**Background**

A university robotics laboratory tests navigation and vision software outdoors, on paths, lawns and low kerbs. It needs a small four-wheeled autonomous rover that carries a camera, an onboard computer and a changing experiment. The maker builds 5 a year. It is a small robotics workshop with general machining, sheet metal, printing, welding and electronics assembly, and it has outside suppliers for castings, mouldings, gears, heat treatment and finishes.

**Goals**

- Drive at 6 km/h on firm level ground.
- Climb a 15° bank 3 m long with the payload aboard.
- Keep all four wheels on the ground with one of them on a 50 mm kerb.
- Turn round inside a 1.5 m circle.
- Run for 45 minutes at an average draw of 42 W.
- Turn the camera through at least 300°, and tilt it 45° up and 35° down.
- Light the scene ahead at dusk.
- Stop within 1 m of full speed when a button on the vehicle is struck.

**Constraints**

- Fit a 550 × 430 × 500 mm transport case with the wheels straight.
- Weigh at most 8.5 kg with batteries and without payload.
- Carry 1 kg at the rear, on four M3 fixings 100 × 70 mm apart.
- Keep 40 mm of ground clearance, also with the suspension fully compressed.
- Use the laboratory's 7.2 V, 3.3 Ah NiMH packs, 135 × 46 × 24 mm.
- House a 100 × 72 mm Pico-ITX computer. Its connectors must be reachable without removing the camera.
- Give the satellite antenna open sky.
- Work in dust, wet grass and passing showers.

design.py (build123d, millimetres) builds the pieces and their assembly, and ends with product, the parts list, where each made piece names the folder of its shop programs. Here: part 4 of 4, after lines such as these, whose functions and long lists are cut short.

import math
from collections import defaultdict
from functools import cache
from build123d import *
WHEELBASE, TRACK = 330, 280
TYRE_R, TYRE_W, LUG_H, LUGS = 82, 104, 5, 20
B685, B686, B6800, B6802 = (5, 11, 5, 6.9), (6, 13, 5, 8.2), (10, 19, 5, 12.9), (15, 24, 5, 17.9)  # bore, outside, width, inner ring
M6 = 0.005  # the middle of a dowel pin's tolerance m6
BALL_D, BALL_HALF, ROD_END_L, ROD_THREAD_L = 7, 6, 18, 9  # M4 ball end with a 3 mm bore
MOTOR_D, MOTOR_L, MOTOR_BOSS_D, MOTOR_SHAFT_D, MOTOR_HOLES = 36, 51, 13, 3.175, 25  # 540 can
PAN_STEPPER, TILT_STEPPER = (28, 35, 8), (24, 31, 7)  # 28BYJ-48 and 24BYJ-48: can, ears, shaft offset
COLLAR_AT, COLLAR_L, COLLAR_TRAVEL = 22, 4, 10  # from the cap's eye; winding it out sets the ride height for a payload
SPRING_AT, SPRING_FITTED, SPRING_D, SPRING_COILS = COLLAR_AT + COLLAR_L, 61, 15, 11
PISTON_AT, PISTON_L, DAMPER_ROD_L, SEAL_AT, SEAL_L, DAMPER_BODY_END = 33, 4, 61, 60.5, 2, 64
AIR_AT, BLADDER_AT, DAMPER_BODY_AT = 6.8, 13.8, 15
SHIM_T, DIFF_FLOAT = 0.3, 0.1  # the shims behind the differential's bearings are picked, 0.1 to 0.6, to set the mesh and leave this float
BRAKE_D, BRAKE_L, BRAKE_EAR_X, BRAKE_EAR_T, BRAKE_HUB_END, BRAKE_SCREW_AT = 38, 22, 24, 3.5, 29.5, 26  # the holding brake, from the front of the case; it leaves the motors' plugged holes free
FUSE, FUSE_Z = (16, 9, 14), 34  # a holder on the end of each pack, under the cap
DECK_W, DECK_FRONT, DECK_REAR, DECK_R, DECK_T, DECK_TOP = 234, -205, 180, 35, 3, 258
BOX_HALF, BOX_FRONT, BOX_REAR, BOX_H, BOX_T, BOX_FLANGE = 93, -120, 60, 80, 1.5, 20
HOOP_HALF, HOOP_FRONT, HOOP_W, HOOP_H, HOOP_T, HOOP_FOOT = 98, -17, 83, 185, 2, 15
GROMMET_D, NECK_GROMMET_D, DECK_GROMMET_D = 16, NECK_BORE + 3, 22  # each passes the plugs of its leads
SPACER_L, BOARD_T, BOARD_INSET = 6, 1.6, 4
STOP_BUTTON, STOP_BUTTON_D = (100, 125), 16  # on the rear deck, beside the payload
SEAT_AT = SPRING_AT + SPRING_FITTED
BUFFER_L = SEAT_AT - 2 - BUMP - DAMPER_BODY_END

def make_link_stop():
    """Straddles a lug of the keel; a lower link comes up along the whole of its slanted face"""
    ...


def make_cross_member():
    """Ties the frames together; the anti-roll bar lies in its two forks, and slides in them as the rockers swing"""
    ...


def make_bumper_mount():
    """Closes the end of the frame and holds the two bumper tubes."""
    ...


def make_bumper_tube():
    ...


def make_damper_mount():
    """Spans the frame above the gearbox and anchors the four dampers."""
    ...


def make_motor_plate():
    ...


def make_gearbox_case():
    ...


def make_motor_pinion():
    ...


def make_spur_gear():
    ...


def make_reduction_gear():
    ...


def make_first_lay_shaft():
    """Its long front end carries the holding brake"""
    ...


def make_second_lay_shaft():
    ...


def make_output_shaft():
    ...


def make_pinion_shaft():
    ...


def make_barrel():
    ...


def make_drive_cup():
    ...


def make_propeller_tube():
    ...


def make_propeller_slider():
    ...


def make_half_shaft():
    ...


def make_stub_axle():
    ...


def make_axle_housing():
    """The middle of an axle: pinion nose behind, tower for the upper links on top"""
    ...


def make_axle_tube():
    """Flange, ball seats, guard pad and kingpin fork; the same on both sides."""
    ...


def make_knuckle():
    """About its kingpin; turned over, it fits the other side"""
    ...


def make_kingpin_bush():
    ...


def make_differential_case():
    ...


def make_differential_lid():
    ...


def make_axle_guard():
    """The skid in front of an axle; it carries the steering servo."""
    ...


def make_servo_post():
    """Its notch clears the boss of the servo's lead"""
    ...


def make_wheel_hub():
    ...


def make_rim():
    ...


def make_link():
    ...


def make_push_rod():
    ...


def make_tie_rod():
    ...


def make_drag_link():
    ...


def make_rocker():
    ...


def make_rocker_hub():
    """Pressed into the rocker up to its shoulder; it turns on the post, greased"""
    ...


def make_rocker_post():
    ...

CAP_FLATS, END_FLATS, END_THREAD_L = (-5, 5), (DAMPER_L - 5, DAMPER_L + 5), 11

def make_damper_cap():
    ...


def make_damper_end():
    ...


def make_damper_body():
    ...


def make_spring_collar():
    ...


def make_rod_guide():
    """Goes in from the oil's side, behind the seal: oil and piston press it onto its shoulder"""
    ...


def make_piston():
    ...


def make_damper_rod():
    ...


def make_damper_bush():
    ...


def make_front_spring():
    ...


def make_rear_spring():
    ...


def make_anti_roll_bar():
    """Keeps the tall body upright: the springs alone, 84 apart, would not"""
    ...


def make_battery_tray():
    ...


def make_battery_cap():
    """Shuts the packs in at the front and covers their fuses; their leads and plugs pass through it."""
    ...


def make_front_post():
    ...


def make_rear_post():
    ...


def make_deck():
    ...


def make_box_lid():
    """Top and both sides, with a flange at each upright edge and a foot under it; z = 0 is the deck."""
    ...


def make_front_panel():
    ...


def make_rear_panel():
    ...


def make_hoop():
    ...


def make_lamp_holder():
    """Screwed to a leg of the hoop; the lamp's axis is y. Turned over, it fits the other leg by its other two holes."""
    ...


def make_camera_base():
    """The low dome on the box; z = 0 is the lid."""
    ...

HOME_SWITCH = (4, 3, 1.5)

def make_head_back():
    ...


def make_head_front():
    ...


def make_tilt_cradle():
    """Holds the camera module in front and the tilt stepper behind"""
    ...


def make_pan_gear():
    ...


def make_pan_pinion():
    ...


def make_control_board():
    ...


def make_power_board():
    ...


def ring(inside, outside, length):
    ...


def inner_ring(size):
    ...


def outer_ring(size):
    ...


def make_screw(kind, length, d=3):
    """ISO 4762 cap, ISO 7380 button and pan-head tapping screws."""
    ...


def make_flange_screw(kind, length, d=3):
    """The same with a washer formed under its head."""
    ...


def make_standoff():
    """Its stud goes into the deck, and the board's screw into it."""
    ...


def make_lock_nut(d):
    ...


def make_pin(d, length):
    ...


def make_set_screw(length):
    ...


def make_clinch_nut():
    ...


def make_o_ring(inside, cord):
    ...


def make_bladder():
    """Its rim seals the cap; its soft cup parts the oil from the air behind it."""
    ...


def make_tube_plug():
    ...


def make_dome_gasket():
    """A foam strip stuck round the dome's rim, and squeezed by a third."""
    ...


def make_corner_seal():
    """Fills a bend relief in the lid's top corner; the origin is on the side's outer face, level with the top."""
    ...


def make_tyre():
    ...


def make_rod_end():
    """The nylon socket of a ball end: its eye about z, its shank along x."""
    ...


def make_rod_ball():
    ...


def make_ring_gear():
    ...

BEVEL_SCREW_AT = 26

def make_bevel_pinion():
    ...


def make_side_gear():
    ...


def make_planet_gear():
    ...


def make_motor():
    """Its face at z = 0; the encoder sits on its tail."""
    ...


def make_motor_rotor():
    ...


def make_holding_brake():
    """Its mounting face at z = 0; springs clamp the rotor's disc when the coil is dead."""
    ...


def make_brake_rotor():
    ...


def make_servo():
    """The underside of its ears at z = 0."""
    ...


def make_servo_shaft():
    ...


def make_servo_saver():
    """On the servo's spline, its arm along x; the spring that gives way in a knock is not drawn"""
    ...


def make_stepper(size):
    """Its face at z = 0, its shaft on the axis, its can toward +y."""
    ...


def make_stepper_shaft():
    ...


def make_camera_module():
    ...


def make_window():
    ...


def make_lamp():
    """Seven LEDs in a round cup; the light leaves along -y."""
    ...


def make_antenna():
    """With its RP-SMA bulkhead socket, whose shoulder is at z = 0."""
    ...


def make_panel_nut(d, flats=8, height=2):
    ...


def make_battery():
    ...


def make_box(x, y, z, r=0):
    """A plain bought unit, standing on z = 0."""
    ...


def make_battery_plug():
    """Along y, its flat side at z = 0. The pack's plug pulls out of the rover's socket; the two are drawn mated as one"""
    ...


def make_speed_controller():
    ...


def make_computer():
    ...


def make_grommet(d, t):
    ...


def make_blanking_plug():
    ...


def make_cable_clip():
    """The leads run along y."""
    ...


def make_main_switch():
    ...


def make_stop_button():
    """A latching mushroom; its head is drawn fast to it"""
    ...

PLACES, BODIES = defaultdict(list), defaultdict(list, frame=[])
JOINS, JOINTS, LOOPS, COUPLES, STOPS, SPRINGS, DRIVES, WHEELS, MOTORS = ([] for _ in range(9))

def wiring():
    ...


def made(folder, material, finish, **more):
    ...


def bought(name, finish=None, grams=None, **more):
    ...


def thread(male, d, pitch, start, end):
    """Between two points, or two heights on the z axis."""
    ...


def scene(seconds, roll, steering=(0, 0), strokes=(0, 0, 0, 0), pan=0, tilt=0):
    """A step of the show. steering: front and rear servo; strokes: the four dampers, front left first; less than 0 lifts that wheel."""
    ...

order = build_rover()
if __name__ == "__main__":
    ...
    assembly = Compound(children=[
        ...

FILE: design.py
        *[at * make_link_stop() for at in PLACES["Link stop"]],  # Link stop
        *[at * make_cross_member() for at in PLACES["Cross member"]],  # Cross member
        *[at * make_bumper_mount() for at in PLACES["Bumper mount"]],  # Bumper mount
        *[at * make_bumper_tube() for at in PLACES["Bumper tube"]],  # Bumper tube
        *[at * make_damper_mount() for at in PLACES["Damper mount"]],  # Damper mount
        *[at * make_motor_plate() for at in PLACES["Motor plate"]],  # Motor plate
        *[at * make_gearbox_case() for at in PLACES["Gearbox case"]],  # Gearbox case
        *[at * make_motor_pinion() for at in PLACES["Motor pinion"]],  # Motor pinion
        *[at * make_spur_gear() for at in PLACES["Spur gear"]],  # Spur gear
        *[at * make_reduction_gear() for at in PLACES["Reduction gear"]],  # Reduction gear
        *[at * make_first_lay_shaft() for at in PLACES["First lay shaft"]],  # First lay shaft
        *[at * make_second_lay_shaft() for at in PLACES["Second lay shaft"]],  # Second lay shaft
        *[at * make_output_shaft() for at in PLACES["Output shaft"]],  # Output shaft
        *[at * make_pinion_shaft() for at in PLACES["Pinion shaft"]],  # Pinion shaft
        *[at * make_barrel() for at in PLACES["Barrel"]],  # Barrel

        *[at * make_drive_cup() for at in PLACES["Drive cup"]],  # Drive cup
        *[at * make_propeller_tube() for at in PLACES["Propeller tube"]],  # Propeller tube
        *[at * make_propeller_slider() for at in PLACES["Propeller slider"]],  # Propeller slider
        *[at * make_half_shaft() for at in PLACES["Half shaft"]],  # Half shaft
        *[at * make_stub_axle() for at in PLACES["Stub axle"]],  # Stub axle
        *[at * make_axle_housing() for at in PLACES["Axle housing"]],  # Axle housing
        *[at * make_axle_tube() for at in PLACES["Axle tube"]],  # Axle tube
        *[at * make_knuckle() for at in PLACES["Knuckle"]],  # Knuckle
        *[at * make_kingpin_bush() for at in PLACES["Kingpin bush"]],  # Kingpin bush
        *[at * make_differential_case() for at in PLACES["Differential case"]],  # Differential case
        *[at * make_differential_lid() for at in PLACES["Differential lid"]],  # Differential lid
        *[at * make_axle_guard() for at in PLACES["Axle guard"]],  # Axle guard
        *[at * make_servo_post() for at in PLACES["Servo post"]],  # Servo post
        *[at * make_wheel_hub() for at in PLACES["Wheel hub"]],  # Wheel hub
        *[at * make_rim() for at in PLACES["Rim"]],  # Rim
        *[at * make_link() for at in PLACES["Link"]],  # Link
        *[at * make_push_rod() for at in PLACES["Push rod"]],  # Push rod
        *[at * make_tie_rod() for at in PLACES["Tie rod"]],  # Tie rod
        *[at * make_drag_link() for at in PLACES["Drag link"]],  # Drag link
        *[at * make_rocker() for at in PLACES["Rocker"]],  # Rocker
        *[at * make_rocker_hub() for at in PLACES["Rocker hub"]],  # Rocker hub
        *[at * make_rocker_post() for at in PLACES["Rocker post"]],  # Rocker post
        *[at * make_damper_cap() for at in PLACES["Damper cap"]],  # Damper cap
        *[at * make_damper_end() for at in PLACES["Damper end"]],  # Damper end
        *[at * make_damper_body() for at in PLACES["Damper body"]],  # Damper body
        *[at * make_rod_guide() for at in PLACES["Rod guide"]],  # Rod guide
        *[at * make_piston() for at in PLACES["Piston"]],  # Piston
        *[at * make_spring_collar() for at in PLACES["Spring collar"]],  # Spring collar
        *[at * make_damper_rod() for at in PLACES["Damper rod"]],  # Damper rod
        *[at * make_damper_bush() for at in PLACES["Damper bush"]],  # Damper bush
        *[at * make_front_spring() for at in PLACES["Front spring"]],  # Front spring
        *[at * make_rear_spring() for at in PLACES["Rear spring"]],  # Rear spring
        *[at * make_anti_roll_bar() for at in PLACES["Anti-roll bar"]],  # Anti-roll bar
        *[at * make_battery_tray() for at in PLACES["Battery tray"]],  # Battery tray
        *[at * make_battery_cap() for at in PLACES["Battery cap"]],  # Battery cap
        *[at * make_front_post() for at in PLACES["Front post"]],  # Front post
        *[at * make_rear_post() for at in PLACES["Rear post"]],  # Rear post
        *[at * make_deck() for at in PLACES["Deck"]],  # Deck
        *[at * make_box_lid() for at in PLACES["Box lid"]],  # Box lid
        *[at * make_front_panel() for at in PLACES["Front panel"]],  # Front panel
        *[at * make_rear_panel() for at in PLACES["Rear panel"]],  # Rear panel
        *[at * make_hoop() for at in PLACES["Hoop"]],  # Hoop
        *[at * make_lamp_holder() for at in PLACES["Lamp holder"]],  # Lamp holder
        *[at * make_camera_base() for at in PLACES["Camera base"]],  # Camera base
        *[at * make_head_back() for at in PLACES["Head back"]],  # Head back
        *[at * make_head_front() for at in PLACES["Head front"]],  # Head front
        *[at * make_tilt_cradle() for at in PLACES["Tilt cradle"]],  # Tilt cradle
        *[at * make_pan_gear() for at in PLACES["Pan gear"]],  # Pan gear
        *[at * make_pan_pinion() for at in PLACES["Pan pinion"]],  # Pan pinion
        *[at * make_control_board() for at in PLACES["Control board"]],  # Control board
        *[at * make_power_board() for at in PLACES["Power board"]],  # Power board
        *[at * inner_ring(B685) for at in PLACES["Bearing 685 inner ring"]],  # Bearing 685 inner ring
        *[at * outer_ring(B685) for at in PLACES["Bearing 685 outer ring"]],  # Bearing 685 outer ring
        *[at * inner_ring(B686) for at in PLACES["Bearing 686 inner ring"]],  # Bearing 686 inner ring
        *[at * outer_ring(B686) for at in PLACES["Bearing 686 outer ring"]],  # Bearing 686 outer ring
        *[at * inner_ring(B6800) for at in PLACES["Bearing 6800 inner ring"]],  # Bearing 6800 inner ring
        *[at * outer_ring(B6800) for at in PLACES["Bearing 6800 outer ring"]],  # Bearing 6800 outer ring
        *[at * inner_ring(B6802) for at in PLACES["Bearing 6802 inner ring"]],  # Bearing 6802 inner ring
        *[at * outer_ring(B6802) for at in PLACES["Bearing 6802 outer ring"]],  # Bearing 6802 outer ring
        *[at * make_screw("button", 5) for at in PLACES["Thread lock screw M3x5"]],  # Thread lock screw M3x5
        *[at * make_screw("button", 8) for at in PLACES["Screw M3x8"]],  # Screw M3x8
        *[at * make_screw("button", 10) for at in PLACES["Screw M3x10"]],  # Screw M3x10
        *[at * make_screw("button", 12) for at in PLACES["Screw M3x12"]],  # Screw M3x12
        *[at * make_screw("button", 16) for at in PLACES["Screw M3x16"]],  # Screw M3x16
        *[at * make_screw("button", 20) for at in PLACES["Screw M3x20"]],  # Screw M3x20
        *[at * make_screw("button", 25) for at in PLACES["Screw M3x25"]],  # Screw M3x25
        *[at * make_screw("cap", 30) for at in PLACES["Screw M3x30"]],  # Screw M3x30
        *[at * make_screw("cap", 35) for at in PLACES["Screw M3x35"]],  # Screw M3x35
        *[at * make_screw("tapping", 6.5, 2.2) for at in PLACES["Tapping screw 2.2x6.5"]],  # Tapping screw 2.2x6.5
        *[at * make_screw("tapping", 9.5, 2.2) for at in PLACES["Tapping screw 2.2x9.5"]],  # Tapping screw 2.2x9.5
        *[at * make_screw("tapping", 9.5, 2.9) for at in PLACES["Tapping screw 2.9x9.5"]],  # Tapping screw 2.9x9.5
        *[at * make_screw("tapping", 13, 2.9) for at in PLACES["Tapping screw 2.9x13"]],  # Tapping screw 2.9x13
        *[at * make_screw("tapping", 22, 2.9) for at in PLACES["Tapping screw 2.9x22"]],  # Tapping screw 2.9x22
        *[at * make_screw("tapping", 25, 2.9) for at in PLACES["Tapping screw 2.9x25"]],  # Tapping screw 2.9x25
        *[at * make_set_screw(4) for at in PLACES["Set screw M3x4"]],  # Set screw M3x4
        *[at * make_set_screw(5) for at in PLACES["Set screw M3x5"]],  # Set screw M3x5
        *[at * make_lock_nut(3) for at in PLACES["Lock nut M3"]],  # Lock nut M3
        *[at * make_lock_nut(5) for at in PLACES["Lock nut M5"]],  # Lock nut M5
        *[at * make_pin(3, 12) for at in PLACES["Pin 3x12"]],  # Pin 3x12
        *[at * make_tyre() for at in PLACES["Tyre"]],  # Tyre
        *[at * make_flange_screw("button", 6) for at in PLACES["Flange screw M3x6"]],  # Flange screw M3x6
        *[at * make_flange_screw("button", 16) for at in PLACES["Flange screw M3x16"]],  # Flange screw M3x16
        *[at * make_flange_screw("tapping", 6.5, 2.2) for at in PLACES["Flange tapping screw 2.2x6.5"]],  # Flange tapping screw 2.2x6.5
        *[at * make_flange_screw("tapping", 22, 2.9) for at in PLACES["Flange tapping screw 2.9x22"]],  # Flange tapping screw 2.9x22
        *[at * ring(14, B6800[1] - 0.2, SHIM_T) for at in PLACES["Differential shim"]],  # Differential shim
        *[at * make_clinch_nut() for at in PLACES["Clinch nut"]],  # Clinch nut
        *[at * make_o_ring(3, 1.5) for at in PLACES["Rod seal"]],  # Rod seal
        *[at * make_bladder() for at in PLACES["Bladder"]],  # Bladder
        *[at * ring(2.92, 8, BUFFER_L) for at in PLACES["Bump stop"]],  # Bump stop
        *[at * make_blanking_plug() for at in PLACES["Blanking plug"]],  # Blanking plug
        *[at * make_tube_plug() for at in PLACES["Tube plug"]],  # Tube plug
        *[at * make_cable_clip() for at in PLACES["Cable clip"]],  # Cable clip
        *[at * make_pin(2 + M6, 8) for at in PLACES["Pin 2x8"]],  # Pin 2x8
        *[at * make_pin(2 + M6, 14) for at in PLACES["Pin 2x14"]],  # Pin 2x14
        *[at * make_pin(3 + M6, 30) for at in PLACES["Pin 3x30"]],  # Pin 3x30
        *[at * make_pin(3, 1) for at in PLACES["Home magnet"]],  # Home magnet
        *[at * make_stop_button() for at in PLACES["Stop button"]],  # Stop button
        *[at * make_panel_nut(STOP_BUTTON_D, 19, 3) for at in PLACES["Button nut"]],  # Button nut
        *[at * make_main_switch() for at in PLACES["Main switch"]],  # Main switch
        *[at * make_panel_nut(6) for at in PLACES["Switch nut"]],  # Switch nut
        *[at * make_standoff() for at in PLACES["Standoff"]],  # Standoff
        *[at * make_rod_end() for at in PLACES["Rod end"]],  # Rod end
        *[at * make_rod_ball() for at in PLACES["Rod ball"]],  # Rod ball
        *[at * make_ring_gear() for at in PLACES["Ring gear"]],  # Ring gear
        *[at * make_bevel_pinion() for at in PLACES["Bevel pinion"]],  # Bevel pinion
        *[at * make_side_gear() for at in PLACES["Side gear"]],  # Side gear
        *[at * make_planet_gear() for at in PLACES["Planet gear"]],  # Planet gear
        *[at * make_motor() for at in PLACES["Motor"]],  # Motor
        *[at * make_motor_rotor() for at in PLACES["Motor rotor"]],  # Motor rotor
        *[at * make_holding_brake() for at in PLACES["Holding brake"]],  # Holding brake
        *[at * make_brake_rotor() for at in PLACES["Brake rotor"]],  # Brake rotor
        *[at * make_servo() for at in PLACES["Servo"]],  # Servo
        *[at * make_servo_shaft() for at in PLACES["Servo shaft"]],  # Servo shaft
        *[at * make_servo_saver() for at in PLACES["Servo saver"]],  # Servo saver
        *[at * make_stepper(PAN_STEPPER) for at in PLACES["Pan stepper"]],  # Pan stepper
        *[at * make_stepper_shaft() for at in PLACES["Pan stepper shaft"]],  # Pan stepper shaft
        *[at * make_stepper(TILT_STEPPER) for at in PLACES["Tilt stepper"]],  # Tilt stepper
        *[at * make_stepper_shaft() for at in PLACES["Tilt stepper shaft"]],  # Tilt stepper shaft
        *[at * make_camera_module() for at in PLACES["Camera module"]],  # Camera module
        *[at * make_window() for at in PLACES["Window"]],  # Window
        *[at * make_box(*HOME_SWITCH) for at in PLACES["Home switch"]],  # Home switch
        *[at * make_lamp() for at in PLACES["Lamp"]],  # Lamp
        *[at * make_antenna() for at in PLACES["Antenna"]],  # Antenna
        *[at * make_panel_nut(6.35) for at in PLACES["Antenna nut"]],  # Antenna nut
        *[at * make_battery() for at in PLACES["Battery"]],  # Battery
        *[at * make_box(*FUSE, 2) for at in PLACES["Traction fuse"]],  # Traction fuse
        *[at * make_box(*FUSE, 2) for at in PLACES["Logic fuse"]],  # Logic fuse
        *[at * make_battery_plug() for at in PLACES["Battery plug"]],  # Battery plug
        *[at * make_speed_controller() for at in PLACES["Speed controller"]],  # Speed controller
        *[at * make_computer() for at in PLACES["Computer"]],  # Computer
        *[at * make_box(36, 30, 10, 3) for at in PLACES["Navigation sensor"]],  # Navigation sensor
        *[at * make_box(25, 25, 6, 3) for at in PLACES["GPS antenna"]],  # GPS antenna
        *[at * make_grommet(DECK_GROMMET_D, DECK_T) for at in PLACES["Deck grommet"]],  # Deck grommet
        *[at * make_grommet(GROMMET_D, BOX_T) for at in PLACES["Lid grommet"]],  # Lid grommet
        *[at * make_grommet(NECK_GROMMET_D, BOX_T) for at in PLACES["Neck grommet"]],  # Neck grommet
        *[at * make_dome_gasket() for at in PLACES["Dome gasket"]],  # Dome gasket
        *[at * make_corner_seal() for at in PLACES["Corner seal"]],  # Corner seal
    ])

    # The 42CrMo4 of shafts and cups is bar quenched and tempered to 30 HRC (+QT)
    pieces = {
        "Side frame": made("side_frame", "aluminium 6061-T6", "aluminium"),
        "Link stop": made("link_stop", "PA12", "black plastic"),
        "Cross member": made("cross_member", "PA12", "black plastic"),
        "Bumper mount": made("bumper_mount", "PA12", "black plastic"),
        "Bumper tube": made("bumper_tube", "aluminium 6061-T6", "black paint"),
        "Damper mount": made("damper_mount", "PA12", "black plastic"),
        "Motor plate": made("motor_plate", "aluminium 6061-T6", "aluminium"),
        "Gearbox case": made("gearbox_case", "PA12", "black plastic"),
        "Motor pinion": made("motor_pinion", "steel C45", "blackened steel"),
        "Spur gear": made("spur_gear", "steel C45", "blackened steel"),
        "Reduction gear": made("reduction_gear", "steel C45", "blackened steel"),
        "First lay shaft": made("first_lay_shaft", "steel C45", "blackened steel"),
        "Second lay shaft": made("second_lay_shaft", "steel C45", "blackened steel"),
        "Output shaft": made("output_shaft", "alloy steel 42CrMo4", "zinc steel"),
        "Pinion shaft": made("pinion_shaft", "alloy steel 42CrMo4", "zinc steel"),
        "Barrel": made("barrel", "tool steel O1", "blackened steel"),
        "Drive cup": made("drive_cup", "alloy steel 42CrMo4", "zinc steel"),
        "Propeller tube": made("propeller_tube", "alloy steel 42CrMo4", "zinc steel"),
        "Propeller slider": made("propeller_slider", "alloy steel 42CrMo4", "zinc steel"),
        "Half shaft": made("half_shaft", "alloy steel 42CrMo4", "zinc steel"),
        "Stub axle": made("stub_axle", "alloy steel 42CrMo4", "zinc steel"),
        "Axle housing": made("axle_housing", "PA12", "black plastic"),
        "Axle tube": made("axle_tube", "PA12", "black plastic"),
        "Knuckle": made("knuckle", "PA12", "black plastic"),
        "Kingpin bush": made("kingpin_bush", "brass C360", "brass"),
        "Differential case": made("differential_case", "aluminium 7075-T6", "aluminium"),
        "Differential lid": made("differential_lid", "aluminium 7075-T6", "aluminium"),
        "Axle guard": made("axle_guard", "PA12", "black plastic"),
        "Servo post": made("servo_post", "PA12", "black plastic"),
        "Wheel hub": made("wheel_hub", "aluminium 6061-T6", "aluminium"),
        "Rim": made("rim", "ABS", "chrome"),
        "Link": made("link", "aluminium 7075-T6", "aluminium"),
        "Push rod": made("push_rod", "stainless steel 303", "stainless steel"),
        "Tie rod": made("tie_rod", "stainless steel 303", "stainless steel"),
        "Drag link": made("drag_link", "stainless steel 303", "stainless steel"),
        "Rocker": made("rocker", "aluminium 6061-T6", "aluminium"),
        "Rocker hub": made("rocker_hub", "phosphor bronze", "bronze"),
        "Rocker post": made("rocker_post", "stainless steel 303", "stainless steel"),
        "Damper cap": made("damper_cap", "aluminium 6061-T6", "blackened aluminium", threads=[thread(False, 12, 1, COLLAR_AT, DAMPER_BODY_AT + 1)]),
        "Damper end": made("damper_end", "aluminium 6061-T6", "blackened aluminium", threads=[thread(False, 3, 0.5, SEAT_AT - 2, SEAT_AT - 2 + END_THREAD_L)]),
        "Damper body": made("damper_body", "aluminium 6061-T6", "blackened aluminium", threads=[thread(True, 12, 1, DAMPER_BODY_AT + 1, SPRING_AT + COLLAR_TRAVEL)]),
        "Rod guide": made("rod_guide", "acetal (POM)", "black plastic"),
        "Piston": made("piston", "brass C360", "brass", threads=[thread(False, 3, 0.5, PISTON_AT, PISTON_AT + PISTON_L)]),
        "Spring collar": made("spring_collar", "aluminium 6061-T6", "blackened aluminium", threads=[thread(False, 12, 1, COLLAR_AT, SPRING_AT)]),
        "Damper rod": made("damper_rod", "stainless steel 303", "stainless steel", threads=[thread(True, 3, 0.5, PISTON_AT, PISTON_AT + PISTON_L), thread(True, 3, 0.5, PISTON_AT + DAMPER_ROD_L, SEAT_AT - 2)]),
        "Damper bush": made("damper_bush", "stainless steel 303", "stainless steel"),
        "Front spring": made("front_spring", "spring steel", "blackened steel"),
        "Rear spring": made("rear_spring", "spring steel", "blackened steel"),
        "Anti-roll bar": made("anti_roll_bar", "stainless spring steel 301", "stainless steel", flexible=True),
        "Battery tray": made("battery_tray", "PA12", "black plastic"),
        "Battery cap": made("battery_cap", "PA12", "black plastic"),
        "Front post": made("front_post", "aluminium 6061-T6", "black paint"),
        "Rear post": made("rear_post", "aluminium 6061-T6", "black paint"),
        "Deck": made("deck", "aluminium 5052-H32", "black paint"),
        "Box lid": made("box_lid", "aluminium 5052-H32", "black paint"),
        "Front panel": made("front_panel", "aluminium 5052-H32", "black paint"),
        "Rear panel": made("rear_panel", "aluminium 5052-H32", "black paint"),
        "Hoop": made("hoop", "aluminium 5052-H32", "black paint"),
        "Lamp holder": made("lamp_holder", "PA12", "black plastic"),
        "Camera base": made("camera_base", "PA12", "black plastic"),
        "Head back": made("head_back", "PA12", "black plastic"),
        "Head front": made("head_front", "PA12", "black plastic"),
        "Tilt cradle": made("tilt_cradle", "PA12", "black plastic"),
        "Pan gear": made("pan_gear", "PA12", "black plastic"),
        "Pan pinion": made("pan_pinion", "PA12", "black plastic"),
        "Control board": made("control_board", "FR4", "green plastic"),
        "Power board": made("power_board", "FR4", "red plastic"),
        "Bearing 685 inner ring": bought("BEARING 685"),
        "Bearing 685 outer ring": bought("BEARING 685"),
        "Bearing 686 inner ring": bought("BEARING 686"),
        "Bearing 686 outer ring": bought("BEARING 686"),
        "Bearing 6800 inner ring": bought("BEARING 6800"),
        "Bearing 6800 outer ring": bought("BEARING 6800"),
        "Bearing 6802 inner ring": bought("BEARING 6802"),
        "Bearing 6802 outer ring": bought("BEARING 6802"),
        "Thread lock screw M3x5": bought("ISO7380 M3x5"),
        "Screw M3x8": bought("ISO7380 M3x8"),
        "Screw M3x10": bought("ISO7380 M3x10"),
        "Screw M3x12": bought("ISO7380 M3x12"),
        "Screw M3x16": bought("ISO7380 M3x16"),
        "Screw M3x20": bought("ISO7380 M3x20"),
        "Screw M3x25": bought("ISO7380 M3x25"),
        "Screw M3x30": bought("ISO4762 M3x30"),
        "Screw M3x35": bought("ISO4762 M3x35"),
        "Tapping screw 2.2x6.5": bought("TAPPING 2.2x6.5"),
        "Tapping screw 2.2x9.5": bought("TAPPING 2.2x9.5"),
        "Tapping screw 2.9x9.5": bought("TAPPING 2.9x9.5"),
        "Tapping screw 2.9x13": bought("TAPPING 2.9x13"),
        "Tapping screw 2.9x22": bought("TAPPING 2.9x22"),
        "Tapping screw 2.9x25": bought("TAPPING 2.9x25"),
        "Set screw M3x4": bought("ISO4026 M3x4"),
        "Set screw M3x5": bought("ISO4026 M3x5"),
        "Lock nut M3": bought("ISO10511 M3"),
        "Lock nut M5": bought("ISO7040 M5"),
        "Pin 3x12": bought("ISO2338 3x12"),
        "Tyre": bought("hollow chevron monster-truck tyre 164 x 104 for a 71 mm rim", "black rubber", 310, material="rubber NR"),
        "Flange screw M3x6": bought("flanged button head screw ISO 7380-2 M3 x 6", "blackened steel", 0.6, material="bolt steel 23MnB4", threads=[thread(True, 3, 0.5, 0, -6)]),
        "Flange screw M3x16": bought("flanged button head screw ISO 7380-2 M3 x 16", "blackened steel", 1.1, material="bolt steel 23MnB4", threads=[thread(True, 3, 0.5, 0, -16)]),
        "Flange tapping screw 2.2x6.5": bought("washer-head tapping screw 2.2 x 6.5", "zinc steel", 0.5, material="bolt steel 23MnB4", threads=[thread(True, 2.2, -0.8, 0, -6.5)]),
        "Flange tapping screw 2.9x22": bought("washer-head tapping screw 2.9 x 22", "zinc steel", 1.3, material="bolt steel 23MnB4", threads=[thread(True, 2.9, -1.1, 0, -22)]),
        "Differential shim": bought("shim ring 14 x 18.8 x 0.3", "stainless steel", 0.3, material="stainless steel 304"),
        "Clinch nut": bought("CLINCH M3"),
        "Rod seal": bought("ORING 3x1.5", material="rubber NBR"),
        "Bladder": bought("bladder for a model shock absorber of 9 mm bore", "black rubber", 0.1, material="rubber NBR"),
        "Bump stop": bought("rubber buffer 3 x 8 x 6", "black rubber", 0.3, material="rubber NBR"),
        "Blanking plug": bought("rubber blanking plug 6.4", "black rubber", 0.2, material="rubber NBR"),
        "Tube plug": bought("domed end plug for a 6.5 x 1.5 tube", "black plastic", 0.1, material="LDPE"),
        "Cable clip": bought("self-adhesive cable clip", "black plastic", 0.3, material="PA6"),
        "Pin 2x8": bought("hardened dowel pin ISO 8734 2 x 8", "steel", 0.2, material="bearing steel 100Cr6"),
        "Pin 2x14": bought("hardened dowel pin ISO 8734 2 x 14", "steel", 0.35, material="bearing steel 100Cr6"),
        "Pin 3x30": bought("hardened dowel pin ISO 8734 3 x 30", "steel", 1.7, material="bearing steel 100Cr6"),
        "Home magnet": bought("MAGNET 3x1"),
        "Stop button": bought("emergency stop switch 30 V 3 A, latching mushroom, normally closed, M16 x 1 bush", "#c0281e plastic", 16, threads=[thread(True, STOP_BUTTON_D, 1, 0, -11)]),
        "Button nut": bought("panel nut M16 x 1", "chrome", 2.5, threads=[thread(False, STOP_BUTTON_D, 1, 0, 3)]),
        "Main switch": bought("toggle switch 30 V 5 A with M6 x 0.75 bush", "chrome", 5, threads=[thread(True, 6, 0.75, -BOX_T, 5)]),
        "Switch nut": bought("panel nut M6 x 0.75", "chrome", 0.4, threads=[thread(False, 6, 0.75, 0, 2)]),
        "Standoff": bought("hexagon standoff M3 x 6, male and female", "brass", 1.2, material="brass C360", threads=[thread(True, 3, 0.5, 0, -DECK_T - 1), thread(False, 3, 0.5, SPACER_L, 1.2)]),
        "Rod end": bought("ball end M4 with 3 mm bore", "black plastic", 0.6, material="PA6", threads=[thread(False, 4, 0.7, (ROD_END_L - 1.2, 0, 0), (ROD_END_L - ROD_THREAD_L - 0.8, 0, 0))]),
        "Rod ball": bought("ball end M4 with 3 mm bore", "stainless steel", 1.3, material="stainless steel 303"),
        "Ring gear": bought("bevel gear module 1, 45 teeth, 3:1", "steel", 37, material="steel C45"),
        "Bevel pinion": bought("bevel pinion module 1, 15 teeth, 3:1", "steel", 9, material="steel C45", threads=[thread(False, 3, 0.5, (5.75, 0, BEVEL_SCREW_AT), (2.5, 0, BEVEL_SCREW_AT))]),
        "Side gear": bought("hardened bevel gear module 0.8, 18 teeth, D bore", "steel", 3, material="steel C45"),
        "Planet gear": bought("hardened bevel gear module 0.8, 12 teeth", "steel", 1.2, material="steel C45"),
        "Motor": bought("540 brushed DC motor 7.2 V 12 W, with suppression capacitors and Hall encoder", "zinc steel", 115, threads=[thread(False, 3, 0.5, (s * MOTOR_HOLES / 2, 0, 0), (s * MOTOR_HOLES / 2, 0, -6)) for s in (1, -1)]),
        "Motor rotor": bought("540 brushed DC motor 7.2 V 12 W, with suppression capacitors and Hall encoder", "steel", 55),
        "Holding brake": bought("spring-applied electromagnetic brake 0.4 N m, 24 V 6 W, 5 mm bore", "blackened steel", 135),
        "Brake rotor": bought("spring-applied electromagnetic brake 0.4 N m, 24 V 6 W, 5 mm bore", "steel", 15, threads=[thread(False, 3, 0.5, (6, 0, BRAKE_SCREW_AT), (2.5, 0, BRAKE_SCREW_AT))]),
        "Servo": bought("standard servo 6 V 1.2 N m, metal gears, potentiometer", "black plastic", 52),
        "Servo shaft": bought("standard servo 6 V 1.2 N m, metal gears, potentiometer", "brass", 4, threads=[thread(False, 3, 0.5, 14, 7)]),
        "Servo saver": bought("sprung servo saver, 25-tooth spline", "black plastic", 5, material="PA6-GF30"),
        "Pan stepper": bought("geared stepper motor 28BYJ-48 5 V 1.2 W, 64:1", "zinc steel", 31),
        "Pan stepper shaft": bought("geared stepper motor 28BYJ-48 5 V 1.2 W, 64:1", "brass", 3),
        "Tilt stepper": bought("geared stepper motor 24BYJ-48 5 V 1.2 W, 64:1", "zinc steel", 25),
        "Tilt stepper shaft": bought("geared stepper motor 24BYJ-48 5 V 1.2 W, 64:1", "brass", 3),
        "Camera module": bought("USB camera module 20 x 20 with M12 lens, infrared ring and 1.25 mm lead socket, 5 V 1 W", "black plastic", 11),
        "Window": bought("clear acrylic camera dome 53 mm", "clear", 5, material="acrylic"),
        "Home switch": bought("Hall home switch 5 V", "black plastic", 0.1),
        "Lamp": bought("LED cluster lamp 23 mm, 5 V 0.7 W", "chrome", 6),
        "Antenna": bought("2.4 GHz rod antenna with RP-SMA bulkhead socket", "black plastic", 10, threads=[thread(True, 6.35, 0.7, 0, -11)]),
        "Antenna nut": bought("SMA nut 1/4-36", "brass", 0.4, threads=[thread(False, 6.35, 0.7, 0, 2)]),
        "Battery": bought("NiMH stick battery 7.2 V 3.3 Ah", "#c8c234 plastic", 370),
        "Traction fuse": bought("in-line holder with mini blade fuse 32 V 25 A", "black plastic", 4),
        "Logic fuse": bought("in-line holder with mini blade fuse 32 V 5 A", "black plastic", 4),
        "Battery plug": bought("two-pole battery plug and socket XT60, 30 A, 60 A peak", "white plastic", 8),
        "Speed controller": bought("brushed speed controller 7.2 V 40 A with 6 V 5 A servo supply", "#8c1c22 paint", 60),
        "Computer": bought("Pico-ITX computer with WLAN, 5 V 6 W", "green plastic", 140),
        "Navigation sensor": bought("USB GPS and inertial sensor 5 V 0.4 W", "dark grey plastic", 20),
        "GPS antenna": bought("sealed active GPS patch antenna 25 x 25 with lead and SMA plug", "black plastic", 15),
        "Deck grommet": bought("grommet 19 x 22 x 3", "black rubber", 1.3, material="rubber EPDM"),
        "Lid grommet": bought("grommet 13 x 16 x 1.5", "black rubber", 0.8, material="rubber EPDM"),
        "Neck grommet": bought("grommet 11 x 14 x 1.5", "black rubber", 0.7, material="rubber EPDM"),
        "Dome gasket": bought("self-adhesive closed-cell EPDM foam strip 1.5 thick", "black rubber", 0.4, material="foam"),
        "Corner seal": bought("silicone sealant", "black rubber", 0.1, material="silicone"),
    }

    product = {
        "name": "LINCE four-wheel-drive outdoor camera rover",
        "yearly": 5,
        "pieces": pieces,
        "bodies": BODIES,
        # Every machine screw and set screw that has no lock nut has a dry locking patch (DIN 267-28).
        # Bearing rings are drawn at their nominal size and listed as pressed: light fits on steel and in aluminium (k5, N7), 0.07 tight in nylon
        "joins": JOINS,
        # An axle's heave ends at the dampers' stops, and its roll at the link stops.
        "joints": JOINTS,
        "loops": LOOPS,
        "couples": COUPLES,
        "stops": STOPS,
        "springs": SPRINGS,
        "drives": DRIVES,
        "rolls": {"along": [0, -1, 0], "wheels": WHEELS},
        "tools": [{"on": "Deck-1", "at": [0, 120, DECK_TOP], "payload_kg": 1}],
        # Traction rail: right-hand pack, 7.2 V, 4.2 A running and 21 A with both motors and both servos stalled, over a 25 A fuse on the pack, its XT60 plug, and
        #   the power board's 10 A thermal breaker and 30 A relay (2.5 mm2) to the 40 A speed controller, which drives and brakes both motors (1.5 mm2 each)
        #   and stops them when its pulses fail. The microcontroller cuts the throttle after a second without encoder pulses; behind it, the breaker
        #   opens a stall in some ten seconds, and resets when it is cool.
        # Stop button: on the rear deck, in the coil circuit of both relays (power board J3). Struck, it cuts the motors and the servos, and the second relay
        #   drops a 0.15 ohm resistor across the motors (J5, 1.5 mm2, 13 A at most), as it does whenever the pack is off: 0.7 m from full speed.
        # Holding brake: on the first lay shaft, 24 V 0.25 A from the logic rail over a step-up converter and a MOSFET on the control board, J12, and power board J4 and J6.
        #   The same lead tells the microcontroller that the button is struck. A second after that, or after the throttle closes, it drops the brake;
        #   its watchdog drops it if the program hangs.
        # Servo rail: 6 V 5 A from the speed controller over 0.75 mm2 and the control board's 10 A socket J7, and a 2 A resettable fuse each,
        #   to the front and rear steering servos on J8 and J9 (2 A each stalled).
        # Logic rail: left-hand pack, 7.2 V 2.7 A with the holding brake let go and 1.7 A without, over a 5 A fuse on the pack, its plug, the main switch on the rear panel, the control board's 4 A fuse
        #   and its converter: 5 V 3 A for
        #   the computer (J2, 1.2 A; camera, navigation sensor and microcontroller on its USB, antenna on its WLAN socket; GPS antenna on the sensor),
        #   the pan and tilt steppers (an L293D each, J3 and J4, 0.24 A each), their home switches (J5, J6),
        #   the motors' encoders (J10, J11) and both lamps (one MOSFET, J13 and J14, 0.14 A each).
        # The microcontroller reads both packs' voltage (the traction pack's from power board J4 on J12), warns at 6.8 V and has the computer shut down at 6.6 V.
        # The head's leads pass its neck with their plugs on: JST ZH for the tilt stepper and its switch (9 x 3.5 at most), the camera's by its small end.
        "cables": wiring(),
        "order": order,
        "show": [scene(1.6, 260), scene(0.8, 260, (36, -36), pan=60, tilt=25), scene(1, 260, (-36, 36), pan=-110, tilt=45),
                 scene(1, 340, strokes=(-14, -14, 0, 0), tilt=-20), scene(1, 420, strokes=(-14, -9.6, -9.6, -14), pan=90), scene(0.8, 500)],
        "spec": {"grams": 7160,
                 "size": [TRACK + TYRE_W, None, DECK_TOP + HOOP_H], "volts": 7.2, "watts": 49, "run_hours": 0.75, "use": "vehicle, outdoor"},
    }
